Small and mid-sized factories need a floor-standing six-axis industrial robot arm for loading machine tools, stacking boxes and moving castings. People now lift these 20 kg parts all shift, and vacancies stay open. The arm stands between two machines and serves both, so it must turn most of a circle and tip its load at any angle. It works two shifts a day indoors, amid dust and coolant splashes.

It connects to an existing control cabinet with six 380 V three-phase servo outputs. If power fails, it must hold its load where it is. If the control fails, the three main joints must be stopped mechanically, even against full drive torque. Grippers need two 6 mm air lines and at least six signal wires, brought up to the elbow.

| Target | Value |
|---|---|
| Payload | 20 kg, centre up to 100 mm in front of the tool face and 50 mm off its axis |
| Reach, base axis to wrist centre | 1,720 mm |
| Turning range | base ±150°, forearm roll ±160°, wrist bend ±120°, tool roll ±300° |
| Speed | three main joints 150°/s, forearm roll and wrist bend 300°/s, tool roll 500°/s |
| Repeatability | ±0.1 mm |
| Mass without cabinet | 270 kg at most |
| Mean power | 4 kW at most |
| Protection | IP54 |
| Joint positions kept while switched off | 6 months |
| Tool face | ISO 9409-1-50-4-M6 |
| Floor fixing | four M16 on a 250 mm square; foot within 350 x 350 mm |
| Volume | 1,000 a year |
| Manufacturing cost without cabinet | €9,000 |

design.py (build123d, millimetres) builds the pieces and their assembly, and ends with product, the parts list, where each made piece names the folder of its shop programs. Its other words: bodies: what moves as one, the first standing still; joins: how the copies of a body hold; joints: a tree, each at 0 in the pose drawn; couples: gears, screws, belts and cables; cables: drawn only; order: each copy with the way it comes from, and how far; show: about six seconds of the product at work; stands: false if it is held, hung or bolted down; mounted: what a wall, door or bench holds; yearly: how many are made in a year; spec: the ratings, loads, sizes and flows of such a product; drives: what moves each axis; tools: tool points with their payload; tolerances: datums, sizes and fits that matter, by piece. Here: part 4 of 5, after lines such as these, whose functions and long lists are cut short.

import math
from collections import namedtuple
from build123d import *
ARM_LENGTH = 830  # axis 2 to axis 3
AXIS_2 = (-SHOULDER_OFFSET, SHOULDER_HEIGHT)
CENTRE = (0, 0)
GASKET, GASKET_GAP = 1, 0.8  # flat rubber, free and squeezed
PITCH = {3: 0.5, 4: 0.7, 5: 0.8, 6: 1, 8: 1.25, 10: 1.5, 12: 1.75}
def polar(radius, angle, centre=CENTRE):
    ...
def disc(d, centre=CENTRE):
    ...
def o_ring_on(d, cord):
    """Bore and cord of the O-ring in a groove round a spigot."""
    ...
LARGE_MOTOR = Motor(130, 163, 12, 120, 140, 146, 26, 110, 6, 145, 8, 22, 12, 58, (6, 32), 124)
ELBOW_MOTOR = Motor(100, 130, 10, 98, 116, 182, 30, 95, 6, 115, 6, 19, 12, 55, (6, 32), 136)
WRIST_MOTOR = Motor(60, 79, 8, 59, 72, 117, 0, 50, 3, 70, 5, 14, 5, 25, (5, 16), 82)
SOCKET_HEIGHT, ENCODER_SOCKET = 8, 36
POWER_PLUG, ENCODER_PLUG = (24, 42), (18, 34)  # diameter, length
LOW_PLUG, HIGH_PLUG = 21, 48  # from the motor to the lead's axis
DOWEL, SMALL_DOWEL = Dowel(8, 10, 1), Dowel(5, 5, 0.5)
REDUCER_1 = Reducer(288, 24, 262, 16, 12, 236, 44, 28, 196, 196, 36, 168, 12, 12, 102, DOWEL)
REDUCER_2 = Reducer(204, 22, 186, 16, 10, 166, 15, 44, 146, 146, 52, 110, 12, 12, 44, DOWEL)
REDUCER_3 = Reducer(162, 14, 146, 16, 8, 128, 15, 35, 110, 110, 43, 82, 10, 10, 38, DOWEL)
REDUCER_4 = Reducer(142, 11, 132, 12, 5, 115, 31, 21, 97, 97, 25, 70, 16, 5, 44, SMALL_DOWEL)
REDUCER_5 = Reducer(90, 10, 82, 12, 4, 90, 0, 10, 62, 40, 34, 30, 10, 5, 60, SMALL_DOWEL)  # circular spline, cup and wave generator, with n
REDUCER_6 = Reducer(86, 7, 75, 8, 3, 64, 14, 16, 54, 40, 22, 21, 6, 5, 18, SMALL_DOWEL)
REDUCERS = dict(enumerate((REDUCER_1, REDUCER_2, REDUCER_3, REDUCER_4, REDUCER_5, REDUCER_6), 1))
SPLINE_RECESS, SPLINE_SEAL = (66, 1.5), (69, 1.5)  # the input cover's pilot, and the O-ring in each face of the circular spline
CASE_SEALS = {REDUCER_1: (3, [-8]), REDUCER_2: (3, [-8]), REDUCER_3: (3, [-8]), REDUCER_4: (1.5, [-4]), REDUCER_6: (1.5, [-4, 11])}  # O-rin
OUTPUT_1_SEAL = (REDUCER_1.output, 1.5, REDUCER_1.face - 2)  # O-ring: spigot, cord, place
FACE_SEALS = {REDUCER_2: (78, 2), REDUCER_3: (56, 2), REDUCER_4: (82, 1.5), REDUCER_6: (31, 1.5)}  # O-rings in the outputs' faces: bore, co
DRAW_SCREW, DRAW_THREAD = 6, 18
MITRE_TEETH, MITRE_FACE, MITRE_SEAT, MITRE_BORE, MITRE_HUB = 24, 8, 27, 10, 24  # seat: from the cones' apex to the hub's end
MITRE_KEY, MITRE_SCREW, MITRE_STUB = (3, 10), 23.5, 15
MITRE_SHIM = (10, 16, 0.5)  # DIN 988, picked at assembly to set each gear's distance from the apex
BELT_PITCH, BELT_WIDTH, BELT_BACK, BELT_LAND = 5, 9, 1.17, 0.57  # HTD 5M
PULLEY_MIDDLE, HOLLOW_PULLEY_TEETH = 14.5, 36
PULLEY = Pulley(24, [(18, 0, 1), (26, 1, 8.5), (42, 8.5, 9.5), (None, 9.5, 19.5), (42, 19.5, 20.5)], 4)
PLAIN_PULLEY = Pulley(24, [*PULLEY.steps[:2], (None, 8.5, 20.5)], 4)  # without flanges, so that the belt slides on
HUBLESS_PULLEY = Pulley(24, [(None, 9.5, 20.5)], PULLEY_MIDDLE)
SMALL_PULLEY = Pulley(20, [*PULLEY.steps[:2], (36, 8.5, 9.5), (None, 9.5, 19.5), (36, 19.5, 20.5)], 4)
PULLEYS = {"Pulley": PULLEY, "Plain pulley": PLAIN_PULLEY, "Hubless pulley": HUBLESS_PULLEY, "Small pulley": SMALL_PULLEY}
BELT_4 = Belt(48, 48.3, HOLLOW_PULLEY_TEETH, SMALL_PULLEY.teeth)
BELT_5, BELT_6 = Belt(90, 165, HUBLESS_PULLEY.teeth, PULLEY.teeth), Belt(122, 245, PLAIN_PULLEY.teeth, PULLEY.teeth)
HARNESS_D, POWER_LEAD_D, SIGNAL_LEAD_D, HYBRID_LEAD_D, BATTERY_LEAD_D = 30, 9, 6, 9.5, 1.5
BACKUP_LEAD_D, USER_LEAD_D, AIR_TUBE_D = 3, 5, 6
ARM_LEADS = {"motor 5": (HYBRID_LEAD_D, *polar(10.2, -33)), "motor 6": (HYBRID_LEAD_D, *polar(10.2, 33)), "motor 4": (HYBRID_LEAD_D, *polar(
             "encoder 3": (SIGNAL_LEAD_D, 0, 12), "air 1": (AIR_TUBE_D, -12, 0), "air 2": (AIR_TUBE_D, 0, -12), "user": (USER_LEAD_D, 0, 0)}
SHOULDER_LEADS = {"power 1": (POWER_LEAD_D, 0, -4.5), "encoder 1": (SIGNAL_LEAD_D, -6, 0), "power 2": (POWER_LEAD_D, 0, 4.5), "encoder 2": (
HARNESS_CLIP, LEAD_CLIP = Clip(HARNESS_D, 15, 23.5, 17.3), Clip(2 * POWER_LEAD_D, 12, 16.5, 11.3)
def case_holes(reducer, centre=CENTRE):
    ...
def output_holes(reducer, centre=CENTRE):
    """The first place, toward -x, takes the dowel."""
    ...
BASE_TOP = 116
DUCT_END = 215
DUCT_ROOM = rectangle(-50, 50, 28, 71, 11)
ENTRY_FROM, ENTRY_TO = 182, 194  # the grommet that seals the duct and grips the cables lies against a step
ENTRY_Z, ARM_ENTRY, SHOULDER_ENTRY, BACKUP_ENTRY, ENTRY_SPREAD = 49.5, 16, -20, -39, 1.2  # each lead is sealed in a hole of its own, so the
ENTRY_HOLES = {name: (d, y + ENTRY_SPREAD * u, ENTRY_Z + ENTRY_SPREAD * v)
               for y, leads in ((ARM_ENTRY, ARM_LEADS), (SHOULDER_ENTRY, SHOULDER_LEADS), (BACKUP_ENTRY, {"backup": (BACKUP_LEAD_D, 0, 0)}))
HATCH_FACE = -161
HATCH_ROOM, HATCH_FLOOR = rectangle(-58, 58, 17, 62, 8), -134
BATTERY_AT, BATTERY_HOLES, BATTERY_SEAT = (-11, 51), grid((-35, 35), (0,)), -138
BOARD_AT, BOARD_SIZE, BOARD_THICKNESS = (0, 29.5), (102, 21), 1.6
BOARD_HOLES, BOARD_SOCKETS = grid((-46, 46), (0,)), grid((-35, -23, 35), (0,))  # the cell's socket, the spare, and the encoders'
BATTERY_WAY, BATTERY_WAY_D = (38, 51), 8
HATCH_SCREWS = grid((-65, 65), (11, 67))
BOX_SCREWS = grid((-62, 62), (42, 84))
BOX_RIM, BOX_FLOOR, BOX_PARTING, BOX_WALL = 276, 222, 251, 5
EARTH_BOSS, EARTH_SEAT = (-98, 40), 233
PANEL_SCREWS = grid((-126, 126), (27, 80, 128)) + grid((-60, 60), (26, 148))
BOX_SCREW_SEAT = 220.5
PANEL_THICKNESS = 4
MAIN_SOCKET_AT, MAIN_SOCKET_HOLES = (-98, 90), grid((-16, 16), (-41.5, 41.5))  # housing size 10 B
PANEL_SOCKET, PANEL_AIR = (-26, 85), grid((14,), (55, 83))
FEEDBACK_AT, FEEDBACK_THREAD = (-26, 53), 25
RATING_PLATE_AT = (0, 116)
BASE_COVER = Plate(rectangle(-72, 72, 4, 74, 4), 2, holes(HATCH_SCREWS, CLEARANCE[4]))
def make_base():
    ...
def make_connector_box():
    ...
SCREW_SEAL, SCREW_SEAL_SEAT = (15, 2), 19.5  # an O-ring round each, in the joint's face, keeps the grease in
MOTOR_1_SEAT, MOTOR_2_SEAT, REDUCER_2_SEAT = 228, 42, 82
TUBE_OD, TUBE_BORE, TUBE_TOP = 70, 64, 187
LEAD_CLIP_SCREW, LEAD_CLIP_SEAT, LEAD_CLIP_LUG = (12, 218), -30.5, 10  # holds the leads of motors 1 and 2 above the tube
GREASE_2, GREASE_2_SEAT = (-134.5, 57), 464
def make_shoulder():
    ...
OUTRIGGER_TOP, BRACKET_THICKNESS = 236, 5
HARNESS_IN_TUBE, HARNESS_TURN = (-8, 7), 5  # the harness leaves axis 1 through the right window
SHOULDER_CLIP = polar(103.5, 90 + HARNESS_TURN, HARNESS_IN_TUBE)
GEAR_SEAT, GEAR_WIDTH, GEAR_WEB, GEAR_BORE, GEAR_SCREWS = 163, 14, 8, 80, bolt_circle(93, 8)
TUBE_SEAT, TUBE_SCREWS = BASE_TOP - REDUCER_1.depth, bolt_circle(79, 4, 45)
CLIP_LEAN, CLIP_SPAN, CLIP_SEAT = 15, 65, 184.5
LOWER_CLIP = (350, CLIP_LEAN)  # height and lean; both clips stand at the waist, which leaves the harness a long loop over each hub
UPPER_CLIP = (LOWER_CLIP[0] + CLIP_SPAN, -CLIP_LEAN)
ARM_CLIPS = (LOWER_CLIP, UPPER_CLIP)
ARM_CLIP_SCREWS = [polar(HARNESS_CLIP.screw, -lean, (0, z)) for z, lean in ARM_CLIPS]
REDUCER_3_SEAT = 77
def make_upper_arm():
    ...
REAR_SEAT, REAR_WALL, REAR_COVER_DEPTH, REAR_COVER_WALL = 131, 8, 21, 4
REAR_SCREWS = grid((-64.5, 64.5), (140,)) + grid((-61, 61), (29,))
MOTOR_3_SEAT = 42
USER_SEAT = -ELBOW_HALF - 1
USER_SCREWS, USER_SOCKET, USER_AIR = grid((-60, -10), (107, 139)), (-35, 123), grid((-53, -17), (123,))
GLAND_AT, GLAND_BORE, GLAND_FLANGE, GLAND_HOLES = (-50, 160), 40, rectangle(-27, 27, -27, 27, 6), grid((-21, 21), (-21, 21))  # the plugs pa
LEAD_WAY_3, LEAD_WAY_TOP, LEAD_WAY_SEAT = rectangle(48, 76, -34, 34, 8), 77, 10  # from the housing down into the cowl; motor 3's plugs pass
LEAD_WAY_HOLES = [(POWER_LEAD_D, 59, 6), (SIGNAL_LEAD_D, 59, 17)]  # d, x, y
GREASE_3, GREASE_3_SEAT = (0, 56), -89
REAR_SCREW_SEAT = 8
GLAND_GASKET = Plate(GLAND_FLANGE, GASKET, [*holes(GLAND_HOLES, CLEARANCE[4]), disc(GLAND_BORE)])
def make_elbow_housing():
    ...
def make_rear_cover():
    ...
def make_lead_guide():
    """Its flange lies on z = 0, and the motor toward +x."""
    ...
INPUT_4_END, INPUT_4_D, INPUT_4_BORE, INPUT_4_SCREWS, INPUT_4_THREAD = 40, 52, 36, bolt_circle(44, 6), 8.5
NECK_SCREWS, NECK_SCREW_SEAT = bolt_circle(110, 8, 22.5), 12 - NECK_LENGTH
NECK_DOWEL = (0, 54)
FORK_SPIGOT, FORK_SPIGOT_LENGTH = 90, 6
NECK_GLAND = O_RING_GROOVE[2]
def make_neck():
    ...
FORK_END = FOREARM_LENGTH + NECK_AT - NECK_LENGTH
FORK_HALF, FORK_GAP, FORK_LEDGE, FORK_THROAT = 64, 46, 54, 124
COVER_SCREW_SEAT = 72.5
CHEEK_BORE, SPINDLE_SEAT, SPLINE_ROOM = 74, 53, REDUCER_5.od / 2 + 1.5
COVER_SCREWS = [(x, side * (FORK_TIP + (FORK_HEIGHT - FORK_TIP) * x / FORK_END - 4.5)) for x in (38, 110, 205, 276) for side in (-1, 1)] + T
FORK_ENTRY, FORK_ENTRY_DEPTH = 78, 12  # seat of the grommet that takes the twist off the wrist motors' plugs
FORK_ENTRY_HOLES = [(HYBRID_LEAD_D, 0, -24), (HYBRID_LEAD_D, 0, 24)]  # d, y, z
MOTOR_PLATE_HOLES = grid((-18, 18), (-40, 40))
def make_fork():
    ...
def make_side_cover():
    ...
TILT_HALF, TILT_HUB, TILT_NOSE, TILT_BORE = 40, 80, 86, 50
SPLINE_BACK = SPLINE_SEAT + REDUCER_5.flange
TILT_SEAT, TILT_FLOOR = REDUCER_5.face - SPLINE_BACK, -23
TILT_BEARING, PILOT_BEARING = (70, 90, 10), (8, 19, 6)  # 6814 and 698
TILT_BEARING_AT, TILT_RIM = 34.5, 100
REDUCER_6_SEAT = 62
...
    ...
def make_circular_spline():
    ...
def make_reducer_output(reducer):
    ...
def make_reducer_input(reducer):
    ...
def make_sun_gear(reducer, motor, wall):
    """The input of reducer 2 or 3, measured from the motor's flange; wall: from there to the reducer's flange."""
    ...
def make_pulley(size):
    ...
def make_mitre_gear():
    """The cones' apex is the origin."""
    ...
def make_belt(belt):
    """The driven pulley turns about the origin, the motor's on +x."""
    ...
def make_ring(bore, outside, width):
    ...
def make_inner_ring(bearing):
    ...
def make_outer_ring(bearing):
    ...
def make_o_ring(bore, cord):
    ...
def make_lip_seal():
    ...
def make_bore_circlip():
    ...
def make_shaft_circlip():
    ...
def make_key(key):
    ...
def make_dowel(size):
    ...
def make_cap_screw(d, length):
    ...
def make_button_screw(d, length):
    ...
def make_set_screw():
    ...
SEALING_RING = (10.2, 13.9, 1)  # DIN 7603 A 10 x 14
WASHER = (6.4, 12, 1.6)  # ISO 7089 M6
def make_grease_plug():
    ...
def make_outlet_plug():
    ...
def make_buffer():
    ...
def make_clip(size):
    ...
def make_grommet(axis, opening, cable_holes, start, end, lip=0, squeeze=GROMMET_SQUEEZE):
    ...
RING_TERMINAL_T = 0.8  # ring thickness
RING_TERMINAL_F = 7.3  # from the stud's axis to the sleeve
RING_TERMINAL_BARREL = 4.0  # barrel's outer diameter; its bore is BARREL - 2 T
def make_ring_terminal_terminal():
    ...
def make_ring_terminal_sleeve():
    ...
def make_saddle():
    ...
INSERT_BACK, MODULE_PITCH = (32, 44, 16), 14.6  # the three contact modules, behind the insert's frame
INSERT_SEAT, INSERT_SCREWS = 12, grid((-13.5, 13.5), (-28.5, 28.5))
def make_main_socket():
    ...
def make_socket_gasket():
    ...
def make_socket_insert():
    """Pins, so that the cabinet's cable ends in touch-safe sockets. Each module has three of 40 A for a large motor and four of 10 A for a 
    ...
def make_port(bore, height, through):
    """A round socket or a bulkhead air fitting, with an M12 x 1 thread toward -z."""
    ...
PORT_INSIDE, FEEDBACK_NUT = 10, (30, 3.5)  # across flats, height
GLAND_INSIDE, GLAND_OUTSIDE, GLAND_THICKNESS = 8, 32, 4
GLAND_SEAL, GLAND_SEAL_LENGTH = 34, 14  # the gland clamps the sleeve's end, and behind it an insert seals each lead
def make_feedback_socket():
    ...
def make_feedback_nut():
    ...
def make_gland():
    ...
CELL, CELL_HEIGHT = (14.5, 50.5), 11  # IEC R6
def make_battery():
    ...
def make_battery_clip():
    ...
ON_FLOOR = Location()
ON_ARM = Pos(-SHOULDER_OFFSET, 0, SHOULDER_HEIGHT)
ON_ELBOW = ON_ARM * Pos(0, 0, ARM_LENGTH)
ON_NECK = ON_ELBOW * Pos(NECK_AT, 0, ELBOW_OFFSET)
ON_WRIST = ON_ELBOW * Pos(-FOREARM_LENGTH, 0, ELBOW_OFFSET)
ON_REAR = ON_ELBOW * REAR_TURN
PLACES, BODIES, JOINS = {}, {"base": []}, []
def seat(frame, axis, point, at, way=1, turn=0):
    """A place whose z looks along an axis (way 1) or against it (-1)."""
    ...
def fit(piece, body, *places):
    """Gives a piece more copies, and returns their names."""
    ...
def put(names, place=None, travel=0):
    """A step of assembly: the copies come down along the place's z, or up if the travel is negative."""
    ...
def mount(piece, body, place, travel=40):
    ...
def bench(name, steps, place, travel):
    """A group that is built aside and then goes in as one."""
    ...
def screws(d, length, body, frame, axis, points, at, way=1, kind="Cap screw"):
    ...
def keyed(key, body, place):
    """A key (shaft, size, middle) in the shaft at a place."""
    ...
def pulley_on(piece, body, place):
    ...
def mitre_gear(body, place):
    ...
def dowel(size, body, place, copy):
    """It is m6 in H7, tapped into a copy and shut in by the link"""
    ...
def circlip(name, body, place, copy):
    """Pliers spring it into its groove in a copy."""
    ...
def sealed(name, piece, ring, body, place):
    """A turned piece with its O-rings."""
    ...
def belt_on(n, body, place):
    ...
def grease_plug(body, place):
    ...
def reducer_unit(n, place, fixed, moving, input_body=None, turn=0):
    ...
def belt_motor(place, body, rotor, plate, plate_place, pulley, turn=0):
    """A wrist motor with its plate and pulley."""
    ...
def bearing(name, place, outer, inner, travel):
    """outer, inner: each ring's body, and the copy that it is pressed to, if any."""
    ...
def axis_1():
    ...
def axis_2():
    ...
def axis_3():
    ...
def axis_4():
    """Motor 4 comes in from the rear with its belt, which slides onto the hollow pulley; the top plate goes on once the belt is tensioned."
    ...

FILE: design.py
def axes_5_and_6():
    left, right, nose = seat(ON_WRIST, "Y", CENTRE, 0, -1), seat(ON_WRIST, "Y", CENTRE, 0), seat(ON_WRIST, "X", CENTRE, 0, -1)
    reducer_5, reducer_6 = right * Pos(0, 0, -SPLINE_BACK), nose * Pos(0, 0, REDUCER_6_SEAT)
    mesh = 180 / MITRE_TEETH
    JOINS.extend([["Fork grommet-1", "Fork-1", "press"], ["Lip seal-1", "Seal cap-1", "press"]])  # the seal is sold 0.3 over its bore and drawn to it
    return [
        *bench("fork", [put(fit("Fork", "forearm", ON_WRIST)), dowel(DOWEL, "forearm", seat(ON_WRIST, "X", NECK_DOWEL, FORK_END), "Fork-1"),
                        mount("Fork grommet", "forearm", seat(ON_WRIST, "X", CENTRE, FORK_END + FORK_SPIGOT_LENGTH - FORK_ENTRY_DEPTH)),
                        mount("Neck O-ring", "forearm", seat(ON_WRIST, "X", CENTRE, FORK_END + NECK_GLAND[0] / 2))], nose, 30),
        *[scallop_screws(quarter) for quarter in range(4)],
        *bench("tilt body", [put(fit("Tilt body", "wrist", ON_WRIST)), bearing("Tilt bearing", left * Pos(0, 0, TILT_BEARING_AT), ("wrist", "Tilt body-1"), ("forearm", "Tilt spindle-1"), 20)], nose, 110),
        *bench("spindle", sealed("Tilt spindle", TILT_SPINDLE, "Cheek O-ring", "forearm", left), left, 40),
        {"group": "input shaft", "steps": [
            put(fit("Input shaft", "input 5", left)), keyed(INPUT_SHAFT_KEYS[0], "input 5", left),
            bearing("Pilot bearing", left * Pos(0, 0, INPUT_SHAFT.outside[0][1]), ("wrist", None), ("input 5", "Input shaft-1"), -20)]},
        {"group": "input cover", "steps": [
            put(fit("Input cover", "forearm", left)), bearing("Shaft bearing", left * Pos(0, 0, INPUT_BEARING_AT), ("forearm", "Input cover-1"), ("input 5", "Input shaft-1"), -20),
            circlip("Bore circlip", "forearm", left * Pos(0, 0, INPUT_BEARING_AT - BORE_CIRCLIP.slot), "Input cover-1")]},
        *bench("reducer 5", [
            *reducer_unit(5, reducer_5, "forearm", "wrist", "input 5"), put(["@input shaft"], left, -60), put(["@input cover"], left, 30),
            circlip("Shaft circlip", "input 5", left * Pos(0, 0, INPUT_COVER_LIP + SHAFT_CIRCLIP.slot - SHAFT_CIRCLIP.thickness), "Input shaft-1"),
            keyed(INPUT_SHAFT_KEYS[1], "input 5", left), *pulley_on("Hubless pulley", "input 5", left * Pos(0, 0, PULLEY_SEAT))], left, 50),
        screws(4, 20, "forearm", left, "Z", case_holes(REDUCER_5), INPUT_COVER_FACE),
        screws(5, 14, "wrist", ON_WRIST, "Y", output_holes(REDUCER_5)[1:], TILT_FLOOR),
        *bench("cross shaft", [
            *sealed("Trunnion", TRUNNION, "Trunnion O-ring", "wrist", right),
            *[bearing("Shaft bearing", right * Pos(0, 0, at), ("wrist", "Trunnion-1"), ("cross shaft", "Cross shaft-1"), travel) for at, travel in zip(SHAFT_BEARINGS_AT, (-20, 20))],
            mount("Cheek shim", "wrist", right * Pos(0, 0, CHEEK_SHIM_AT), 20), bearing("Cheek bearing", right * Pos(0, 0, CHEEK_BEARING_AT), ("forearm", None), ("wrist", "Trunnion-1"), 20),
            mount("Cross shaft", "cross shaft", right, -60), *mitre_gear("cross shaft", right),
            keyed(CROSS_SHAFT_KEYS[1], "cross shaft", right), *pulley_on("Plain pulley", "cross shaft", right * Pos(0, 0, PULLEY_SEAT))], right, 70),
        screws(4, 12, "wrist", ON_WRIST, "Y", TRUNNION_SCREWS, TILT_HALF + 4),
        *bench("carrier", sealed("Bearing carrier", BEARING_CARRIER, "Cheek O-ring", "forearm", right), right, 40),
        screws(4, 14, "forearm", ON_WRIST, "Y", CARRIER_SCREWS, CARRIER_FACE),
        *bench("reducer 6", [*reducer_unit(6, reducer_6, "wrist", "flange", "input 6", mesh), *mitre_gear("input 6", nose * Rot(0, 0, mesh))], nose, 60),
        mount("Seal cap", "wrist", nose), screws(3, 35, "wrist", nose, "Z", case_holes(REDUCER_6), CAP_SCREW_SEAT),
        mount("Lip seal", "wrist", nose * Pos(0, 0, LIP_SEAL_AT)),
        mount("Tool flange", "flange", nose), screws(5, 16, "flange", nose, "Z", output_holes(REDUCER_6)[1:], FLANGE_FLOOR),
        *grease_plug("wrist", seat(ON_WRIST, "X", CENTRE, GREASE_6_SEAT)),
        *wrist_drive(5, -1, BELT_5), *wrist_drive(6, 1, BELT_6),
    ]


def scallop_screws(quarter):
    """Two of the fork's screws: they are laid into the neck's scallops from the side."""
    step = screws(6, 25, "forearm", ON_NECK, "X", [NECK_SCREWS[2 * quarter - 1], NECK_SCREWS[2 * quarter]], NECK_SCREW_SEAT)
    return {"put": step["put"], "path": [[step["travel"], 0, 0], [0, *map(round, polar(60, 90 * quarter))]]}


def wrist_drive(n, side, belt):
    motor, plate = seat(ON_WRIST, "Y", (belt.centres, 0), side * FORK_LEDGE, -side, 90 + 90 * side), seat(ON_WRIST, "Y", (belt.centres, 0), side * FORK_LEDGE, side)
    return [*bench(f"motor {n}", belt_motor(motor, "forearm", f"rotor {n}", "Motor plate", plate, "Pulley"), plate, 140),
            belt_on(n, "forearm", seat(ON_WRIST, "Y", CENTRE, side * (PULLEY_SEAT + PULLEY_MIDDLE))),
            screws(4, 12, "forearm", plate, "Z", MOTOR_PLATE_HOLES, BRACKET_THICKNESS)]


def side_cover(side):
    frame = ON_WRIST * Rot(90 - 90 * side, 0, 0)
    gasket = seat(frame, "Y", CENTRE, FORK_HALF)
    return [mount("Side gasket", "forearm", gasket), put(fit("Side cover", "forearm", frame), gasket, 40), screws(4, 16, "forearm", frame, "Y", COVER_SCREWS, COVER_SCREW_SEAT)]


PANEL_FACE, USER_FACE, GLAND_SEAT = BOX_RIM + GASKET_GAP + PANEL_THICKNESS, USER_SEAT - GASKET_GAP - PANEL_THICKNESS, REDUCER_3_SEAT + GASKET_GAP
SLEEVE_END = GLAND_SEAT - GLAND_INSIDE + GLAND_SEAL_LENGTH


def fittings():
    """The leads are laid in as the links go on, and the panel is wired in front of the open box. Screws over a full-face gasket go a third of a turn past snug."""
    gland, user = seat(ON_ELBOW, "Y", GLAND_AT, GLAND_SEAT), seat(ON_ELBOW, "Y", CENTRE, USER_SEAT - GASKET_GAP, -1)
    board, battery = (seat(ON_FLOOR, "Y", point, BATTERY_SEAT, -1) for point in (BOARD_AT, BATTERY_AT))
    socket, earth = seat(ON_FLOOR, "X", MAIN_SOCKET_AT, PANEL_FACE + GASKET_GAP), seat(ON_FLOOR, "X", EARTH_BOSS, EARTH_SEAT)
    panel = seat(ON_FLOOR, "X", CENTRE, BOX_RIM + GASKET_GAP)
    JOINS.extend([["Rating plate-1", "Connector panel-1", "glue"], ["Elbow grommet-1", "Elbow housing-1", "press"], ["Base grommet-1", "Base-1", "press"], ["Battery grommet-1", "Base-1", "press"],
                  ["Gland insert-1", "Harness gland-1", "press"], ["Encoder battery-1", "Battery clip-1", "snap"], *[[f"Flat motor plug-{k}", f"Wrist motor-{k}", "snap"] for k in (1, 2, 3)]])
    return [
        *[mount("Harness clip", "upper arm", seat(ON_ARM, "Y", (0, z), CLIP_SEAT, 1, lean)) for z, lean in ARM_CLIPS],
        screws(5, 12, "upper arm", ON_ARM, "Y", ARM_CLIP_SCREWS, CLIP_SEAT + 2),
        *[mount("Flat motor plug", body, motor * flat_socket_place(WRIST_MOTOR), 25) for body, motor in zip(("elbow", "forearm", "forearm"), PLACES["Wrist motor"])],
        *side_cover(-1), *side_cover(1),
        mount("Gland gasket", "elbow", gland * Pos(0, 0, -GASKET_GAP)),
        *bench("gland", [put(fit("Harness gland", "elbow", gland)), mount("Gland insert", "elbow", seat(ON_ELBOW, "Y", GLAND_AT, SLEEVE_END, -1), 20)], gland, 40),
        screws(4, 12, "elbow", gland, "Z", GLAND_HOLES, GLAND_THICKNESS),
        mount("User gasket", "elbow", user * Pos(0, 0, -GASKET_GAP)), mount("User plate", "elbow", user), screws(3, 10, "elbow", user, "Z", USER_SCREWS, PANEL_THICKNESS),
        *ports("elbow", user, [USER_SOCKET], USER_AIR),
        {"put": fit("Elbow grommet", "elbow", ON_ELBOW), "path": [[0, 0, 40], [150, 0, 0]]},
        mount("Rear gasket", "elbow", seat(ON_REAR, "X", CENTRE, REAR_SEAT)), mount("Rear cover", "elbow", seat(ON_REAR, "X", CENTRE, REAR_SEAT + GASKET_GAP)),
        screws(4, 16, "elbow", ON_REAR, "X", REAR_SCREWS, REAR_SEAT + GASKET_GAP + REAR_SCREW_SEAT),
        *grease_plug("shoulder", seat(ON_FLOOR, "Z", GREASE_2, GREASE_2_SEAT)), *grease_plug("elbow", seat(ON_ELBOW, "Z", GREASE_3, GREASE_3_SEAT, -1)),
        put(fit("Base grommet", "base", ON_FLOOR), panel, 50), mount("Duct gasket", "base", seat(ON_FLOOR, "X", CENTRE, DUCT_END - GASKET_GAP)),
        put(fit("Connector box", "base", ON_FLOOR), panel, 40), screws(6, 20, "base", ON_FLOOR, "X", BOX_SCREWS, BOX_SCREW_SEAT),
        put(fit("Earth terminal", "base", earth) + fit("Earth terminal sleeve", "base", earth), earth, 60), screws(5, 8, "base", earth, "Z", [CENTRE], RING_TERMINAL_T),
        mount("Panel gasket", "base", seat(ON_FLOOR, "X", CENTRE, BOX_RIM)),
        *bench("panel", [
            put(fit("Connector panel", "base", panel)), mount("Socket gasket", "base", socket * Pos(0, 0, -GASKET_GAP)),
            put(fit("Main socket", "base", socket) + fit("Main socket insert", "base", socket * Pos(0, 0, INSERT_SEAT)), socket, 50),
            screws(3, 8, "base", socket, "Z", INSERT_SCREWS, INSERT_SEAT + 2), screws(4, 10, "base", socket, "Z", MAIN_SOCKET_HOLES, 4),
            mount("Feedback socket", "base", panel * Pos(*FEEDBACK_AT, PANEL_THICKNESS)), mount("Feedback nut", "base", panel * Pos(*FEEDBACK_AT), -20),
            *ports("base", panel, [PANEL_SOCKET], PANEL_AIR), mount("Rating plate", "base", seat(ON_FLOOR, "X", RATING_PLATE_AT, PANEL_FACE))], panel, 40),
        screws(4, 10, "base", ON_FLOOR, "X", PANEL_SCREWS, PANEL_FACE, 1, "Button screw"),
        mount("Battery grommet", "base", seat(ON_FLOOR, "Y", BATTERY_WAY, HATCH_FLOOR, -1)),
        mount("Battery board", "base", board), screws(3, 8, "base", board, "Z", BOARD_HOLES, BOARD_THICKNESS),
        mount("Battery clip", "base", battery), screws(3, 8, "base", battery, "Z", BATTERY_HOLES, 2), mount("Encoder battery", "base", battery),
        mount("Base gasket", "base", seat(ON_FLOOR, "Y", CENTRE, HATCH_FACE + GASKET_GAP, -1)),
        mount("Base cover", "base", seat(ON_FLOOR, "Y", CENTRE, HATCH_FACE, -1)),
        screws(4, 10, "base", ON_FLOOR, "Y", HATCH_SCREWS, HATCH_FACE - BASE_COVER.thickness, -1, "Button screw"),
    ]


def ports(body, plate, sockets, air):
    return [put(fit(name, body, *[plate * Pos(*point, PANEL_THICKNESS) for point in points]), plate, 20) for name, points in (("Signal socket", sockets), ("Air fitting", air))]


ORDER = [*axis_1(), *axis_2(), *axis_3(), *axis_4(), *axes_5_and_6(), *fittings()]

# ---------------------------------------------------------------- cables


def stations(radius, *corners):
    """Body, point and way at both ends of a run along corners (body, x, y, z), and of each bend."""
    points = [Vector(corner[1:]) for corner in corners]
    ways = [(b - a).normalized() for a, b in zip(points, points[1:])]
    through = [(corners[0][0], points[0], ways[0])]
    for (body, *_), point, coming, going in zip(corners[1:], points[1:], ways, ways[1:]):
        run = radius * math.tan(math.radians(coming.get_angle(going)) / 2)
        through += [(body, point - coming * run, coming), (body, point + going * run, going)] if run > 1 else [(body, point, going)]
    return through + [(corners[-1][0], points[-1], ways[-1])]


def cable(d, through, finish):
    return {"d": d, "finish": finish, "through": [[body, [round(v, 1) for v in point], [round(v, 3) for v in way]] for body, point, way in through if body]}


def lead(d, *corners, finish="black rubber"):
    """A cable whose corners are rounded to three diameters. At a corner without a body it hangs free across a joint."""
    return cable(d, stations(3 * d, *corners), finish)


def on(body, *points):
    return [(body, *point) for point in points]


def jacket(name):
    return "blue plastic" if name.startswith("air") else "black rubber"


def service_loop(name):
    """From a connector's back round the box and through the duct's grommet: the slack lets the panel be drawn 150 out."""
    (end, first, *loop, last), (_, *hole) = BOX_LOOPS[name], ENTRY_HOLES[name]
    return on("base", end, (first, *end[1:]), *loop, (last, *hole), (ENTRY_FROM, *hole))


def beside(middle, u, v):
    """The stations of a lead that keeps its place (u, v) in a bundle."""
    across, through = Vector(0, 1, 0), []
    for (*_, before), (body, point, way) in zip(middle, middle[1:]):
        across -= (before + way) * (across.dot(way) / (1 + before.dot(way)))
        through.append((body, point + across * u + across.cross(way) * v, way))
    return through


def up_axis_1(name, *points):
    """From the panel round its bundle's loop in the drum, up the tube, and on along the shoulder."""
    (d, u, v), middle = (ARM_LEADS[name], ARM_BUNDLE) if name in ARM_LEADS else (SHOULDER_LEADS[name], SHOULDER_BUNDLE)
    through = stations(3 * d, *service_loop(name)) + beside(middle, u, v)
    if points:
        through += stations(3 * d, *on("shoulder", through[-1][1], *points))[1:]
    return cable(d, through, jacket(name))


def from_gland(name, y, *points, beyond=()):
    """From the sleeve's end through its hole in the gland's insert, straight as far as y, and on through the elbow housing."""
    d, u, v = ARM_LEADS[name]
    x, z = AXIS_2[0] + GLAND_AT[0] + u, AXIS_2[1] + ARM_LENGTH + GLAND_AT[1] + v
    return lead(d, *on("elbow", (x, SLEEVE_END, z), (x, y, z), *points), *on("forearm", *beyond), finish=jacket(name))


def past_clip(clip, along):
    """The harness's middle, so far up the arm from one of its clips."""
    height, lean = clip
    x, z = polar(along, 90 - lean, (0, height))
    return AXIS_2[0] + x, HARNESS_Y, AXIS_2[1] + z


MAIN_BACK, PORT_BACK = PANEL_FACE + GASKET_GAP + INSERT_SEAT - INSERT_BACK[2], PANEL_FACE - PORT_INSIDE
HARNESS_Y, HARNESS_Z = CLIP_SEAT + HARNESS_CLIP.height, OUTRIGGER_TOP + HARNESS_CLIP.height
EARTH_X, EARTH_Y = EARTH_SEAT + RING_TERMINAL_BARREL / 2, EARTH_BOSS[0] + RING_TERMINAL_F + RING_TERMINAL_BARREL
CELL_Y, BOARD_Y = BATTERY_SEAT - CELL_HEIGHT, BATTERY_SEAT - BOARD_THICKNESS
HARNESS_BEND, HARNESS_RUN_OUT = 110, 60  # its least radius at rest, and from each clip on the arm to its loop's first corner
BETWEEN_CLIPS = past_clip(LOWER_CLIP, CLIP_SPAN / 2 / math.cos(math.radians(CLIP_LEAN)))
SLEEVE_START = (*polar(80, 90 + HARNESS_TURN, HARNESS_IN_TUBE), HARNESS_Z)
IN_LEAD_CLIP = (LEAD_CLIP_SCREW[0] - LEAD_CLIP.screw, LEAD_CLIP_SEAT + LEAD_CLIP.height)
# The two bundles' middle lines. Their leads lie loose, in a loop on each side of the drum
ARM_BUNDLE = stations(44, *on("base", (ENTRY_FROM, ARM_ENTRY, ENTRY_Z), (108, ARM_ENTRY, ENTRY_Z), (63, 96, 29), (HARNESS_IN_TUBE[0], 96, 29), (*HARNESS_IN_TUBE, 29)),
                      *on("shoulder", (*HARNESS_IN_TUBE, HARNESS_Z), SLEEVE_START))
SHOULDER_BUNDLE = stations(37, *on("base", (ENTRY_FROM, SHOULDER_ENTRY, ENTRY_Z), (114, SHOULDER_ENTRY, ENTRY_Z), (62, -94, 26), (-80, -94, 26), (-80, IN_LEAD_CLIP[1], 26), (*IN_LEAD_CLIP, 26)),
                           *on("shoulder", (*IN_LEAD_CLIP, LEAD_CLIP_SCREW[1])))
BOX_LOOPS = {  # the connector's back, x of the first bend, two corners, x of the last bend
    "power 1": ((MAIN_BACK, -104, 105), 217, (269, 49, 135), (259, 34, 48), 225), "motor 4": ((MAIN_BACK, -92, 105), 236, (264, -15, 166), (274, 7, 26), 200),
    "power 2": ((MAIN_BACK, -104, 90), 236, (242, -2, 164), (253, 32, 75), 209), "motor 5": ((MAIN_BACK, -92, 90), 232, (239, 56, 143), (238, 64, 74), 215),
    "power 3": ((MAIN_BACK, -104, 75), 228, (264, 35, 129), (249, 39, 66), 219), "motor 6": ((MAIN_BACK, -92, 75), 252, (223, 76, 121), (260, 81, 47), 230),
    "encoder 1": ((PORT_BACK, -25, 60), 248, (264, -92, 124), (229, -116, 106), 225), "user": ((PORT_BACK, *PANEL_SOCKET), 250, (234, 39, 135), (279, 59, 56), 226),
    "encoder 2": ((PORT_BACK, -32, 57), 245, (225, 58, 106), (287, 51, 88), 223), "air 1": ((PORT_BACK, *PANEL_AIR[0]), 251, (233, 93, 73), (279, 87, 36), 230),
    "encoder 3": ((PORT_BACK, -19, 54), 243, (278, 40, 146), (253, 63, 124), 223), "air 2": ((PORT_BACK, *PANEL_AIR[1]), 226, (256, 46, 132), (278, 80, 69), 226),
    "backup": ((PORT_BACK, -22, 47), 259, (251, 69, 80), (242, 52, 95), 228),
}
CABLES = [
    # the arm's eight leads as far as their sleeve, and the sleeved harness
    *[up_axis_1(name) for name in ARM_LEADS],
    cable(HARNESS_D, stations(HARNESS_BEND, *on("shoulder", SLEEVE_START, (*SHOULDER_CLIP, HARNESS_Z), (*polar(155, 90 + HARNESS_TURN, HARNESS_IN_TUBE), HARNESS_Z), (-90, 330, 225)),
                              *on(None, (-380, 420, 290)),
                              *on("upper arm", (-215, 235, 575), past_clip(LOWER_CLIP, -HARNESS_RUN_OUT), BETWEEN_CLIPS, past_clip(UPPER_CLIP, HARNESS_RUN_OUT), (-235, 305, 980)),
                              *on(None, (-320, 485, 1160)),
                              *on("elbow", (-230, 255, 1325), (-220, 175, 1340), (-220, SLEEVE_END, 1340))), "black rubber"),
    # motor 1's leads
    up_axis_1("power 1", (0, -19, 352), (2, -78, 356), (159, -78, 352), (159, -42, 352)),
    up_axis_1("encoder 1", (-4.5, -13, 390), (135, -64, 387), (135, -34, 387)),
    # motor 2's leads
    up_axis_1("power 2", (-9, -19, 254), (-25, -108, 250), (-100, -82, 269), (-128, -82, 269)),
    up_axis_1("encoder 2", (-4.5, -25, 244), (-20, -122, 244), (-105, -117, 293), (-136, -117, 293)),
    # the brake pairs and the wrist's encoder pairs, which leave the power and hybrid leads behind the main socket
    lead(SIGNAL_LEAD_D, *on("base", (MAIN_BACK, -86, 97.5), (261, -86, 97.5), (247, -31, 48), (PORT_BACK, -31, 48))),
    # motor 3
    from_gland("power 3", 36, (-176, 18, 1323), (-111, 6, 1280), (-111, 6, 1176), (-102, -41, 1129), (-88, -94, 1083), (-128, -94, 1083)),
    from_gland("encoder 3", 42, (-145, 20, 1308), (-111, 17, 1279), (-111, 17, 1172), (-114, -30, 1130), (-105, -155, 1096), (-136, -155, 1096)),
    # motor 4; motors 5 and 6, with a slack loop at the rear of the elbow housing ahead of the lead guide
    from_gland("motor 4", 57, (-203, 11, 1288), (-143, 1.4, 1322), (-143, 1.4, 1340)),
    from_gland("motor 5", 48, (-96, 12, 1365), (-99, 36, 1287), (-224, 7, 1320), (-250, 7, 1320),
               beyond=[(-400, 7, 1320), (-520, 0, 1344), (-576, 0, 1344), (-630, -38, 1363), (-670.5, -38, 1363), (-670.5, -38, 1334)]),
    from_gland("motor 6", 46, (-119, 13, 1369), (-103, -13, 1310), (-216, -1, 1313), (-250, -1, 1313),
               beyond=[(-400, -1, 1313), (-520, 0, 1296), (-576, 0, 1296), (-636, 38, 1277), (-679.5, 38, 1277), (-679.5, 38, 1306)]),
    # the user's signals and air in the elbow housing
    *[from_gland(name, y, corner, (x, -60, 1303), (x, USER_FACE + PORT_INSIDE, 1303))
      for name, y, corner, x in (("user", 63, (-216, 29, 1332), -205), ("air 1", 56, (-211, 12, 1305), -223), ("air 2", 67, (-204, 11, 1325), -187))],
    # the cell to its socket on the board, and the board to the encoder contacts
    lead(BATTERY_LEAD_D, *on("base", (BATTERY_AT[0] - CELL[1] / 2, CELL_Y, 51), (-46, CELL_Y, 51), (-46, -155, 29.5), (-35, -155, 29.5), (-35, BOARD_Y, 29.5)), finish="red plastic"),
    lead(BATTERY_LEAD_D, *on("base", (BATTERY_AT[0] + CELL[1] / 2, CELL_Y, 51), (20, CELL_Y, 51), (20, -155, 39), (-35, -155, 27), (-35, BOARD_Y, 27)), finish="black plastic"),
    lead(BACKUP_LEAD_D, *service_loop("backup"),
         *on("base", (170, BACKUP_ENTRY, ENTRY_Z), (112, BACKUP_ENTRY, 56), (BATTERY_WAY[0], -100, BATTERY_WAY[1]), (BATTERY_WAY[0], -158, BATTERY_WAY[1]), (35, -158, 28), (35, BOARD_Y, 28))),
    # earth, from the main socket to its own screw in the box; it is the longest, and so the last to pull tight
    lead(3.5, *on("base", (MAIN_BACK, -111, 70), (236, -111, 70), (244, 34, 97), (226, 40, 141), (276, -9, 135), (257, -47, 62), (EARTH_X, -75, 40), (EARTH_X, EARTH_Y, 40)), finish="#7fb51e plastic"),
]


O_RINGS = {
    **{f"Reducer {n} O-ring": o_ring_on(reducer.body, CASE_SEALS[reducer][0]) for n, reducer in REDUCERS.items() if reducer in CASE_SEALS},
    **{f"Output {n} O-ring": FACE_SEALS[reducer] for n, reducer in REDUCERS.items() if reducer in FACE_SEALS},
    "Output 1 O-ring": o_ring_on(*OUTPUT_1_SEAL[:2]), "Screw O-ring": SCREW_SEAL, "Reducer 5 O-ring": SPLINE_SEAL, "Cheek O-ring": o_ring_on(CHEEK_BORE, 1.5),
    "Shoulder motor O-ring": o_ring_on(LARGE_MOTOR.pilot, 2), "Elbow motor O-ring": o_ring_on(ELBOW_MOTOR.pilot, 2),
    "Tube O-ring": o_ring_on(TUBE_OD, 1.5), "Trunnion O-ring": o_ring_on(TILT_BORE, 1.5), "Neck O-ring": (FORK_SPIGOT, 2),
}


def placed(name, piece):
    return [place * piece for place in PLACES[name]]


if __name__ == "__main__":
    assembly = Compound(children=[
        *placed("Base", make_base()),  # Base
        *placed("Reducer 1 case", make_reducer_case(REDUCER_1)),  # Reducer 1 case
        *placed("Reducer 1 output", make_reducer_output(REDUCER_1)),  # Reducer 1 output
        *placed("Reducer 1 main bearing", make_main_bearing(REDUCER_1)),  # Reducer 1 main bearing
        *placed("Reducer 1 input", make_reducer_input(REDUCER_1)),  # Reducer 1 input
        *placed("Dowel", make_dowel(DOWEL)),  # Dowel
        *placed("Small dowel", make_dowel(SMALL_DOWEL)),  # Small dowel
        *placed("Centre gear", make_centre_gear()),  # Centre gear
        *placed("Cable tube", make_cable_tube()),  # Cable tube
        *placed("Tube liner", make_tube_liner()),  # Tube liner
        *placed("Stop post", make_stop_post()),  # Stop post
        *placed("Stop buffer", make_buffer()),  # Stop buffer
        *placed("Shoulder", make_shoulder()),  # Shoulder
        *placed("Shoulder motor", make_motor_housing(LARGE_MOTOR)),  # Shoulder motor
        *placed("Shoulder motor stator", make_motor_part(LARGE_MOTOR, "stator")),  # Shoulder motor stator
        *placed("Shoulder motor brake", make_motor_part(LARGE_MOTOR, "brake")),  # Shoulder motor brake
        *placed("Shoulder motor encoder", make_motor_part(LARGE_MOTOR, "encoder")),  # Shoulder motor encoder
        *placed("Shoulder motor rotor", make_motor_rotor(LARGE_MOTOR)),  # Shoulder motor rotor
        *placed("Key 6x32", make_key(LARGE_MOTOR.key)),  # Key 6x32
        *placed("Pinion", make_pinion()),  # Pinion
        *placed("Pinion washer", make_ring(6.6, 30, 3)),  # Pinion washer

        *placed("Low power plug", make_plug(POWER_PLUG, LOW_PLUG)),  # Low power plug
        *placed("Low encoder plug", make_plug(ENCODER_PLUG, LOW_PLUG)),  # Low encoder plug
        *placed("Reducer 2 case", make_reducer_case(REDUCER_2)),  # Reducer 2 case
        *placed("Reducer 2 output", make_reducer_output(REDUCER_2)),  # Reducer 2 output
        *placed("Reducer 2 main bearing", make_main_bearing(REDUCER_2)),  # Reducer 2 main bearing
        *placed("Reducer 2 input", make_sun_gear(REDUCER_2, LARGE_MOTOR, REDUCER_2_SEAT - MOTOR_2_SEAT)),  # Reducer 2 input
        *placed("Cable outrigger", make_outrigger()),  # Cable outrigger
        *placed("Saddle clamp", make_saddle()),  # Saddle clamp
        *placed("Upper arm", make_upper_arm()),  # Upper arm
        *placed("Outlet plug", make_outlet_plug()),  # Outlet plug
        *placed("Lower hub cover", make_lower_hub_cover()),  # Lower hub cover
        *placed("Reducer 3 case", make_reducer_case(REDUCER_3)),  # Reducer 3 case
        *placed("Reducer 3 output", make_reducer_output(REDUCER_3)),  # Reducer 3 output
        *placed("Reducer 3 main bearing", make_main_bearing(REDUCER_3)),  # Reducer 3 main bearing
        *placed("Reducer 3 input", make_sun_gear(REDUCER_3, ELBOW_MOTOR, REDUCER_3_SEAT - MOTOR_3_SEAT)),  # Reducer 3 input
        *placed("Elbow housing", make_elbow_housing()),  # Elbow housing
        *placed("Upper hub cover", make_upper_hub_cover()),  # Upper hub cover
        *placed("Elbow motor", make_motor_housing(ELBOW_MOTOR)),  # Elbow motor
        *placed("Elbow motor stator", make_motor_part(ELBOW_MOTOR, "stator")),  # Elbow motor stator
        *placed("Elbow motor brake", make_motor_part(ELBOW_MOTOR, "brake")),  # Elbow motor brake
        *placed("Elbow motor encoder", make_motor_part(ELBOW_MOTOR, "encoder")),  # Elbow motor encoder
        *placed("Elbow motor rotor", make_motor_rotor(ELBOW_MOTOR)),  # Elbow motor rotor
        *placed("High power plug", make_plug(POWER_PLUG, HIGH_PLUG)),  # High power plug
        *placed("High encoder plug", make_plug(ENCODER_PLUG, HIGH_PLUG)),  # High encoder plug
        *placed("Wrist motor", make_motor_housing(WRIST_MOTOR)),  # Wrist motor
        *placed("Wrist motor stator", make_motor_part(WRIST_MOTOR, "stator")),  # Wrist motor stator
        *placed("Wrist motor brake", make_motor_part(WRIST_MOTOR, "brake")),  # Wrist motor brake
        *placed("Wrist motor encoder", make_motor_part(WRIST_MOTOR, "encoder")),  # Wrist motor encoder
        *placed("Wrist motor rotor", make_motor_rotor(WRIST_MOTOR)),  # Wrist motor rotor
        *placed("Flat motor plug", make_flat_plug()),  # Flat motor plug
        *placed("Key 5x16", make_key(WRIST_MOTOR.key)),  # Key 5x16
        *placed("Key 5x10", make_key(SHORT_KEY)),  # Key 5x10
        *placed("Motor bracket", make_motor_bracket()),  # Motor bracket
        *placed("Lead guide", make_lead_guide()),  # Lead guide
        *placed("Washer M6", make_ring(*WASHER)),  # Washer M6
        *placed("Pulley", make_pulley(PULLEY)),  # Pulley
        *placed("Small pulley", make_pulley(SMALL_PULLEY)),  # Small pulley
        *placed("Hubless pulley", make_pulley(HUBLESS_PULLEY)),  # Hubless pulley
        *placed("Plain pulley", make_pulley(PLAIN_PULLEY)),  # Plain pulley
        *placed("Set screw M4x6", make_set_screw()),  # Set screw M4x6
        *placed("Top gasket", make_top_gasket()),  # Top gasket
        *placed("Top plate", make_top_plate()),  # Top plate
        *placed("Reducer 4 case", make_reducer_case(REDUCER_4)),  # Reducer 4 case
        *placed("Reducer 4 output", make_reducer_output(REDUCER_4)),  # Reducer 4 output
        *placed("Reducer 4 main bearing", make_main_bearing(REDUCER_4)),  # Reducer 4 main bearing
        *placed("Reducer 4 input", make_reducer_input(REDUCER_4)),  # Reducer 4 input
        *placed("Hollow pulley", make_hollow_pulley()),  # Hollow pulley
        *placed("Belt 4", make_belt(BELT_4)),  # Belt 4
        *placed("Cable liner", make_cable_liner()),  # Cable liner
        *placed("Neck", make_neck()),  # Neck
        *placed("Neck washer", make_neck_washer()),  # Neck washer
        *placed("Fork", make_fork()),  # Fork
        *placed("Fork grommet", make_grommet("Z", disc(FORK_ENTRY), FORK_ENTRY_HOLES, 0, FORK_ENTRY_DEPTH)),  # Fork grommet
        *placed("Tilt body", make_tilt_body()),  # Tilt body
        *placed("Reducer 5 case", make_circular_spline()),  # Reducer 5 case
        *placed("Reducer 5 output", make_reducer_output(REDUCER_5)),  # Reducer 5 output
        *placed("Reducer 5 input", make_reducer_input(REDUCER_5)),  # Reducer 5 input
        *placed("Tilt spindle", make_tilt_spindle()),  # Tilt spindle
        *placed("Tilt bearing outer ring", make_outer_ring(TILT_BEARING)),  # Tilt bearing outer ring
        *placed("Tilt bearing inner ring", make_inner_ring(TILT_BEARING)),  # Tilt bearing inner ring
        *placed("Input shaft", make_input_shaft()),  # Input shaft
        *placed("Input cover", make_input_cover()),  # Input cover
        *placed("Bore circlip", make_bore_circlip()),  # Bore circlip
        *placed("Shaft circlip", make_shaft_circlip()),  # Shaft circlip
        *placed("Pilot bearing outer ring", make_outer_ring(PILOT_BEARING)),  # Pilot bearing outer ring
        *placed("Pilot bearing inner ring", make_inner_ring(PILOT_BEARING)),  # Pilot bearing inner ring
        *placed("Trunnion", make_trunnion()),  # Trunnion
        *placed("Shaft bearing outer ring", make_outer_ring(SHAFT_BEARING)),  # Shaft bearing outer ring
        *placed("Shaft bearing inner ring", make_inner_ring(SHAFT_BEARING)),  # Shaft bearing inner ring
        *placed("Cheek bearing outer ring", make_outer_ring(CHEEK_BEARING)),  # Cheek bearing outer ring
        *placed("Cheek bearing inner ring", make_inner_ring(CHEEK_BEARING)),  # Cheek bearing inner ring
        *placed("Cross shaft", make_cross_shaft()),  # Cross shaft
        *placed("Key 3x10", make_key(MITRE_KEY)),  # Key 3x10
        *placed("Mitre gear", make_mitre_gear()),  # Mitre gear
        *placed("Mitre shim", make_ring(*MITRE_SHIM)),  # Mitre shim
        *placed("Bearing carrier", make_bearing_carrier()),  # Bearing carrier
        *placed("Cheek shim", make_ring(*CHEEK_SHIM)),  # Cheek shim
        *placed("Reducer 6 case", make_reducer_case(REDUCER_6)),  # Reducer 6 case
        *placed("Reducer 6 output", make_reducer_output(REDUCER_6)),  # Reducer 6 output
        *placed("Reducer 6 main bearing", make_main_bearing(REDUCER_6)),  # Reducer 6 main bearing
        *placed("Reducer 6 input", make_reducer_input(REDUCER_6)),  # Reducer 6 input
        *placed("Seal cap", make_seal_cap()),  # Seal cap
        *placed("Lip seal", make_lip_seal()),  # Lip seal
        *placed("Tool flange", make_tool_flange()),  # Tool flange
        *placed("Motor plate", make_motor_plate()),  # Motor plate
        *placed("Belt 5", make_belt(BELT_5)),  # Belt 5
        *placed("Belt 6", make_belt(BELT_6)),  # Belt 6
        *placed("Side gasket", make_side_gasket()),  # Side gasket
        *placed("Side cover", make_side_cover()),  # Side cover
        *placed("Harness gland", make_gland()),  # Harness gland
        *placed("Gland insert", make_grommet("Z", disc(GLAND_SEAL), ARM_LEADS.values(), 0, GLAND_SEAL_LENGTH, squeeze=0.5)),  # Gland insert
        *placed("Gland gasket", cut_plate(GLAND_GASKET)),  # Gland gasket
        *placed("User gasket", make_user_gasket()),  # User gasket
        *placed("User plate", make_user_plate()),  # User plate
        *placed("Signal socket", make_port(9, 13, False)),  # Signal socket
        *placed("Air fitting", make_port(6, 16, True)),  # Air fitting
        *placed("Elbow grommet", make_grommet("Z", LEAD_WAY_3, LEAD_WAY_HOLES, LEAD_WAY_TOP - LEAD_WAY_SEAT, LEAD_WAY_TOP, 2)),  # Elbow grommet
        *placed("Base grommet", make_grommet("X", DUCT_ROOM, ENTRY_HOLES.values(), ENTRY_FROM, ENTRY_TO)),  # Base grommet
        *placed("Battery grommet", make_grommet("Z", disc(BATTERY_WAY_D), [(BACKUP_LEAD_D, 0, 0)], -8, 0, 1, 0.3)),  # Battery grommet
        *placed("Rear gasket", make_rear_gasket()),  # Rear gasket
        *placed("Rear cover", make_rear_cover()),  # Rear cover
        *placed("Sealing ring", make_ring(*SEALING_RING)),  # Sealing ring
        *placed("Grease plug", make_grease_plug()),  # Grease plug
        *placed("Duct gasket", make_duct_gasket()),  # Duct gasket
        *placed("Connector box", make_connector_box()),  # Connector box
        *placed("Battery board", make_battery_board()),  # Battery board
        *placed("Battery clip", make_battery_clip()),  # Battery clip
        *placed("Encoder battery", make_battery()),  # Encoder battery
        *placed("Earth terminal", make_ring_terminal_terminal()),  # Earth terminal
        *placed("Earth terminal sleeve", make_ring_terminal_sleeve()),  # Earth terminal sleeve
        *placed("Panel gasket", make_panel_gasket()),  # Panel gasket
        *placed("Connector panel", make_panel()),  # Connector panel
        *placed("Socket gasket", make_socket_gasket()),  # Socket gasket
        *placed("Main socket", make_main_socket()),  # Main socket
        *placed("Main socket insert", make_socket_insert()),  # Main socket insert
        *placed("Feedback socket", make_feedback_socket()),  # Feedback socket
        *placed("Feedback nut", make_feedback_nut()),  # Feedback nut
        *placed("Rating plate", make_rating_plate()),  # Rating plate
        *placed("Base cover", make_base_cover()),  # Base cover
        *placed("Base gasket", make_base_gasket()),  # Base gasket
        *placed("Harness clip", make_clip(HARNESS_CLIP)),  # Harness clip
        *placed("Lead clip", make_clip(LEAD_CLIP)),  # Lead clip
        *placed("Reducer 1 O-ring", make_o_ring(*O_RINGS["Reducer 1 O-ring"])),  # Reducer 1 O-ring
        *placed("Reducer 2 O-ring", make_o_ring(*O_RINGS["Reducer 2 O-ring"])),  # Reducer 2 O-ring
        *placed("Reducer 3 O-ring", make_o_ring(*O_RINGS["Reducer 3 O-ring"])),  # Reducer 3 O-ring
        *placed("Reducer 4 O-ring", make_o_ring(*O_RINGS["Reducer 4 O-ring"])),  # Reducer 4 O-ring
        *placed("Reducer 5 O-ring", make_o_ring(*O_RINGS["Reducer 5 O-ring"])),  # Reducer 5 O-ring
        *placed("Reducer 6 O-ring", make_o_ring(*O_RINGS["Reducer 6 O-ring"])),  # Reducer 6 O-ring
        *placed("Output 1 O-ring", make_o_ring(*O_RINGS["Output 1 O-ring"])),  # Output 1 O-ring
        *placed("Output 2 O-ring", make_o_ring(*O_RINGS["Output 2 O-ring"])),  # Output 2 O-ring
        *placed("Output 3 O-ring", make_o_ring(*O_RINGS["Output 3 O-ring"])),  # Output 3 O-ring
        *placed("Output 4 O-ring", make_o_ring(*O_RINGS["Output 4 O-ring"])),  # Output 4 O-ring
        *placed("Output 6 O-ring", make_o_ring(*O_RINGS["Output 6 O-ring"])),  # Output 6 O-ring
        *placed("Shoulder motor O-ring", make_o_ring(*O_RINGS["Shoulder motor O-ring"])),  # Shoulder motor O-ring
        *placed("Elbow motor O-ring", make_o_ring(*O_RINGS["Elbow motor O-ring"])),  # Elbow motor O-ring
        *placed("Tube O-ring", make_o_ring(*O_RINGS["Tube O-ring"])),  # Tube O-ring
        *placed("Trunnion O-ring", make_o_ring(*O_RINGS["Trunnion O-ring"])),  # Trunnion O-ring
        *placed("Neck O-ring", make_o_ring(*O_RINGS["Neck O-ring"])),  # Neck O-ring
        *placed("Screw O-ring", make_o_ring(*O_RINGS["Screw O-ring"])),  # Screw O-ring
        *placed("Cheek O-ring", make_o_ring(*O_RINGS["Cheek O-ring"])),  # Cheek O-ring
        *placed("Button screw M4x10", make_button_screw(4, 10)),  # Button screw M4x10
        *placed("Button screw M4x20", make_button_screw(4, 20)),  # Button screw M4x20
        *placed("Cap screw M3x8", make_cap_screw(3, 8)),  # Cap screw M3x8
        *placed("Cap screw M3x10", make_cap_screw(3, 10)),  # Cap screw M3x10
        *placed("Cap screw M3x35", make_cap_screw(3, 35)),  # Cap screw M3x35
        *placed("Cap screw M4x6", make_cap_screw(4, 6)),  # Cap screw M4x6
        *placed("Cap screw M4x10", make_cap_screw(4, 10)),  # Cap screw M4x10
        *placed("Cap screw M4x12", make_cap_screw(4, 12)),  # Cap screw M4x12
        *placed("Cap screw M4x14", make_cap_screw(4, 14)),  # Cap screw M4x14
        *placed("Cap screw M4x16", make_cap_screw(4, 16)),  # Cap screw M4x16
        *placed("Cap screw M4x20", make_cap_screw(4, 20)),  # Cap screw M4x20
        *placed("Cap screw M5x8", make_cap_screw(5, 8)),  # Cap screw M5x8
        *placed("Cap screw M5x12", make_cap_screw(5, 12)),  # Cap screw M5x12
        *placed("Cap screw M5x14", make_cap_screw(5, 14)),  # Cap screw M5x14
        *placed("Cap screw M5x16", make_cap_screw(5, 16)),  # Cap screw M5x16
        *placed("Cap screw M5x20", make_cap_screw(5, 20)),  # Cap screw M5x20
        *placed("Cap screw M5x25", make_cap_screw(5, 25)),  # Cap screw M5x25
        *placed("Cap screw M6x16", make_cap_screw(6, 16)),  # Cap screw M6x16
        *placed("Cap screw M6x20", make_cap_screw(6, 20)),  # Cap screw M6x20
        *placed("Cap screw M6x25", make_cap_screw(6, 25)),  # Cap screw M6x25
        *placed("Cap screw M8x25", make_cap_screw(8, 25)),  # Cap screw M8x25
        *placed("Cap screw M8x30", make_cap_screw(8, 30)),  # Cap screw M8x30
        *placed("Cap screw M8x70", make_cap_screw(8, 70)),  # Cap screw M8x70
        *placed("Cap screw M10x35", make_cap_screw(10, 35)),  # Cap screw M10x35
        *placed("Cap screw M10x40", make_cap_screw(10, 40)),  # Cap screw M10x40
        *placed("Cap screw M12x40", make_cap_screw(12, 40)),  # Cap screw M12x40
        *placed("Cap screw M12x45", make_cap_screw(12, 45)),  # Cap screw M12x45
        *placed("Cap screw M12x90", make_cap_screw(12, 90)),  # Cap screw M12x90
    ])

WHITE = "#e6e5e1 paint"
IRON, CAST_ALUMINIUM, SHEET_ALUMINIUM, BAR_ALUMINIUM = "ductile iron", "aluminium A356", "aluminium 5052-H32", "aluminium 6061-T6"  # the foundry delivers A356 in the T6 state
MILD_STEEL, SHAFT_STEEL, GEAR_STEEL, GASKET_RUBBER = "mild steel S235", "steel C45", "case-hardening steel 16MnCr5", "rubber NBR"
MADE = {
    "Base": (IRON, WHITE), "Shoulder": (IRON, WHITE), "Upper arm": (IRON, WHITE),
    "Connector box": (CAST_ALUMINIUM, WHITE), "Elbow housing": (IRON, WHITE), "Rear cover": (CAST_ALUMINIUM, WHITE), "Neck": (CAST_ALUMINIUM, WHITE),
    "Fork": (CAST_ALUMINIUM, WHITE), "Side cover": (CAST_ALUMINIUM, WHITE), "Tilt body": (CAST_ALUMINIUM, WHITE),
    "Base cover": (MILD_STEEL, WHITE), "Connector panel": (MILD_STEEL, "#d6d3ce paint"), "Rating plate": (SHEET_ALUMINIUM, "aluminium"), "Cable outrigger": (MILD_STEEL, "black paint"),
    "Lower hub cover": (SHEET_ALUMINIUM, WHITE), "Upper hub cover": (SHEET_ALUMINIUM, WHITE), "Top plate": (MILD_STEEL, WHITE), "User plate": (MILD_STEEL, "zinc steel"),
    "Motor bracket": (MILD_STEEL, "zinc steel"), "Motor plate": (MILD_STEEL, "zinc steel"),
    **{f"{place} gasket": (GASKET_RUBBER, "grey rubber") for place in ("Duct", "Panel", "Rear", "Top", "User", "Side")},
    "Centre gear": (GEAR_STEEL, "ground steel"), "Pinion": (GEAR_STEEL, "ground steel"), "Cable tube": (SHAFT_STEEL, "blackened steel"), "Cable liner": ("acetal (POM)", "white plastic"),
    "Hollow pulley": (BAR_ALUMINIUM, "aluminium"), "Trunnion": (SHAFT_STEEL, "blackened steel"), "Cross shaft": (SHAFT_STEEL, "blackened steel"),
    "Bearing carrier": (BAR_ALUMINIUM, "aluminium"), "Seal cap": (BAR_ALUMINIUM, "black anodised"), "Tool flange": (SHAFT_STEEL, "blackened steel"),
    "Stop post": (SHAFT_STEEL, "zinc steel"), "Battery board": ("FR4", "green plastic"), "Base gasket": (GASKET_RUBBER, "grey rubber"), "Tube liner": ("acetal (POM)", "white plastic"),
    "Neck washer": (MILD_STEEL, "zinc steel"), "Tilt spindle": (SHAFT_STEEL, "blackened steel"), "Input shaft": (SHAFT_STEEL, "blackened steel"), "Input cover": (SHAFT_STEEL, "blackened steel"),
    "Lead guide": ("acetal (POM)", "white plastic"),
}


def thread(d, points, z0, z1, male=False, pitch=None):
    return [{"male": male, "d": d, "pitch": pitch or PITCH[d], "from": [*point, z0], "to": [*point, z1]} for point in points]


def bought(name, material, finish, grams, threads=(), **more):
    return {"bought": name, "material": material, "finish": finish, "grams": grams, **({"threads": threads} if threads else {}), **more}


def motor_pieces(piece, motor, name, grams):
    sockets = [{"male": True, "d": d - 4, "pitch": 1, "from": list(place.position), "to": list((place * Pos(0, 0, SOCKET_HEIGHT)).position)}
               for place, (d, _) in zip(socket_places(motor), (POWER_PLUG, ENCODER_PLUG))] if motor.cap else ()
    shaft_end = thread(DRAW_SCREW, [CENTRE], -motor.shaft_length, DRAW_THREAD - motor.shaft_length) if motor is not WRIST_MOTOR else ()
    housing, rotor, stator, brake, encoder = grams
    return {piece: bought(name, "aluminium", "#1d1d1f paint", housing, sockets), piece + " rotor": bought(name, "steel", "bright steel", rotor, shaft_end),
            piece + " stator": bought(name, "steel", "copper", stator), piece + " brake": bought(name, "steel", "zinc steel", brake), piece + " encoder": bought(name, "FR4", "green plastic", encoder)}


def reducer_pieces(n, reducer, name, grams, finish="grey steel", input_threads=()):
    tapped = thread(reducer.out_screw, output_holes(reducer)[1:], reducer.face, reducer.face - output_thread(reducer))
    if reducer is REDUCER_1:
        tapped = thread(4, TUBE_SCREWS, -reducer.depth, 10 - reducer.depth)
    return {f"Reducer {n} case": bought(name, "alloy steel", finish, grams[0]), f"Reducer {n} output": bought(name, "bearing steel", "bright steel", grams[1], tapped),
            f"Reducer {n} input": bought(name, "alloy steel", "bright steel", grams[2], input_threads),
            **{f"Reducer {n} main bearing": bought(name, "bearing steel", "ground steel", weight) for weight in grams[3:]}}


def set_screw_thread(bore, outside, z):
    return [{"male": False, "d": 4, "pitch": PITCH[4], "from": [0, outside / 2, z], "to": [0, bore / 2, z]}]


MAIN_SOCKET_NAME = "heavy-duty panel connector size 10 B, keyed, two levers, three male modules of 3 x 40 A and 4 x 10 A, 830 V"
TERMINAL_NAME = "crimp ring terminal M5, blue, 1.5-2.5 mm2"
PORT_THREAD = thread(12, [CENTRE], 0, -PORT_INSIDE, True, 1)
BOUGHT = {
    **motor_pieces("Shoulder motor", LARGE_MOTOR, "AC servo motor 130 frame, 380 V 2.5 kW, 12 N m, 36 N m peak, 4000 rpm, 24 V brake 16 N m, 23-bit absolute encoder", (4700, 3100, 2950, 530, 20)),
    **motor_pieces("Elbow motor", ELBOW_MOTOR, "AC servo motor 100 frame, 380 V 1.5 kW, 4.9 N m, 14.7 N m peak, 5000 rpm, 24 V brake 8 N m, 23-bit absolute encoder", (1300, 1900, 2560, 420, 20)),
    **motor_pieces("Wrist motor", WRIST_MOTOR, "AC servo motor 60 frame, 380 V 400 W, 1.27 N m, 3.8 N m peak, 6000 rpm, 24 V brake 1.5 N m, 23-bit absolute encoder", (370, 450, 590, 70, 20)),
    **reducer_pieces(1, REDUCER_1, "hollow cycloidal reducer, 42 to 1, 1176 N m, 2940 N m peak, main bearings 3920 N m, sealed", (7500, 14000, 1500, 1480), "#b9b4ae paint",
                     thread(4, GEAR_SCREWS, GEAR_SEAT - BASE_TOP, GEAR_SEAT - BASE_TOP - 10)),
    **reducer_pieces(2, REDUCER_2, "cycloidal reducer, 121 to 1, 1225 N m, 3060 N m peak, main bearings 3430 N m, sealed", (8130, 3400, 600, 85)),
    **reducer_pieces(3, REDUCER_3, "cycloidal reducer, 121 to 1, 412 N m, 1030 N m peak, main bearings 1660 N m, sealed", (4390, 1500, 390, 55), "blackened steel"),
    **reducer_pieces(4, REDUCER_4, "strain wave reducer, hollow unit 32 with output spigot, 50 to 1, 76 N m, 216 N m peak, bore 36, crossed roller bearing 580 N m, 3600 N m static", (2750, 1080, 300, 260), WHITE,
                     thread(4, INPUT_4_SCREWS, -INPUT_4_END, INPUT_4_THREAD - INPUT_4_END)),
    **reducer_pieces(5, REDUCER_5, "strain wave reducer, cup component set 25 with tapped boss and Oldham hub, 80 to 1, 63 N m, 137 N m peak", (235, 75, 165)),
    **reducer_pieces(6, REDUCER_6, "strain wave reducer, size 17 high-torque unit, 50 to 1, 21 N m, input shaft, crossed roller bearing", (605, 180, 90, 15), "blackened steel"),
    **{name: bought(f"timing pulley HTD 5M, {PULLEYS[name].teeth} teeth, 9 mm belt, bore 14, keyway, {form}", "aluminium", "aluminium", grams, set_screw_thread(WRIST_MOTOR.shaft, hub_d, PULLEYS[name].screw))
       for name, form, hub_d, grams in (("Pulley", "two flanges", 26, 42), ("Plain pulley", "no flanges", 26, 36), ("Hubless pulley", "no hub, no flanges", 37, 24), ("Small pulley", "two flanges", 26, 28))},
    **{f"Belt {n}": bought(f"timing belt HTD 5M, 9 wide, endless, {BELT_PITCH * teeth} long, {teeth} teeth", "rubber", "black rubber", round(0.153 * teeth), flexible=True)
       for n, (teeth, *_) in ((4, BELT_4), (5, BELT_5), (6, BELT_6))},
    "Mitre shim": bought("shim ring DIN 988 10 x 16 x 0.5", "steel", "bright steel", 0.5), "Cheek shim": bought("bearing shim ring 40.1 x 44 x 0.5", "steel", "bright steel", 1),
    "Washer M6": {"bought": "ISO7089 M6"},
    "Mitre gear": bought("hardened mitre gear, module 1.5, 24 teeth, bore 10, keyway", "steel", "ground steel", 55, set_screw_thread(MITRE_BORE, MITRE_HUB, MITRE_SCREW)),
    "Shaft bearing outer ring": {"bought": "BEARING 6902"}, "Shaft bearing inner ring": {"bought": "BEARING 6902"},  # 6902-2RS: their seals keep the grease from the belt
    **{f"Cheek bearing {ring} ring": bought("sealed ball bearing 6808-2RS, 40 x 52 x 7", "bearing steel", "ground steel", 16) for ring in ("outer", "inner")},
    **{f"Tilt bearing {ring} ring": bought("sealed ball bearing 6814-2RS, 70 x 90 x 10", "bearing steel", "ground steel", grams) for ring, grams in (("outer", 85), ("inner", 50))},
    "Pilot bearing outer ring": {"bought": "BEARING 698"}, "Pilot bearing inner ring": {"bought": "BEARING 698"},
    "Bore circlip": bought("bore circlip DIN 472 28 x 1.2, groove 29.4 x 1.3", "spring steel", "blackened spring steel", 1.8),
    "Shaft circlip": bought("shaft circlip DIN 471 15 x 1, groove 14.3 x 1.1", "spring steel", "blackened spring steel", 0.7),
    "Lip seal": bought("rotary shaft seal 50 x 65 x 8, type A, FKM", "rubber", "black rubber", 22),
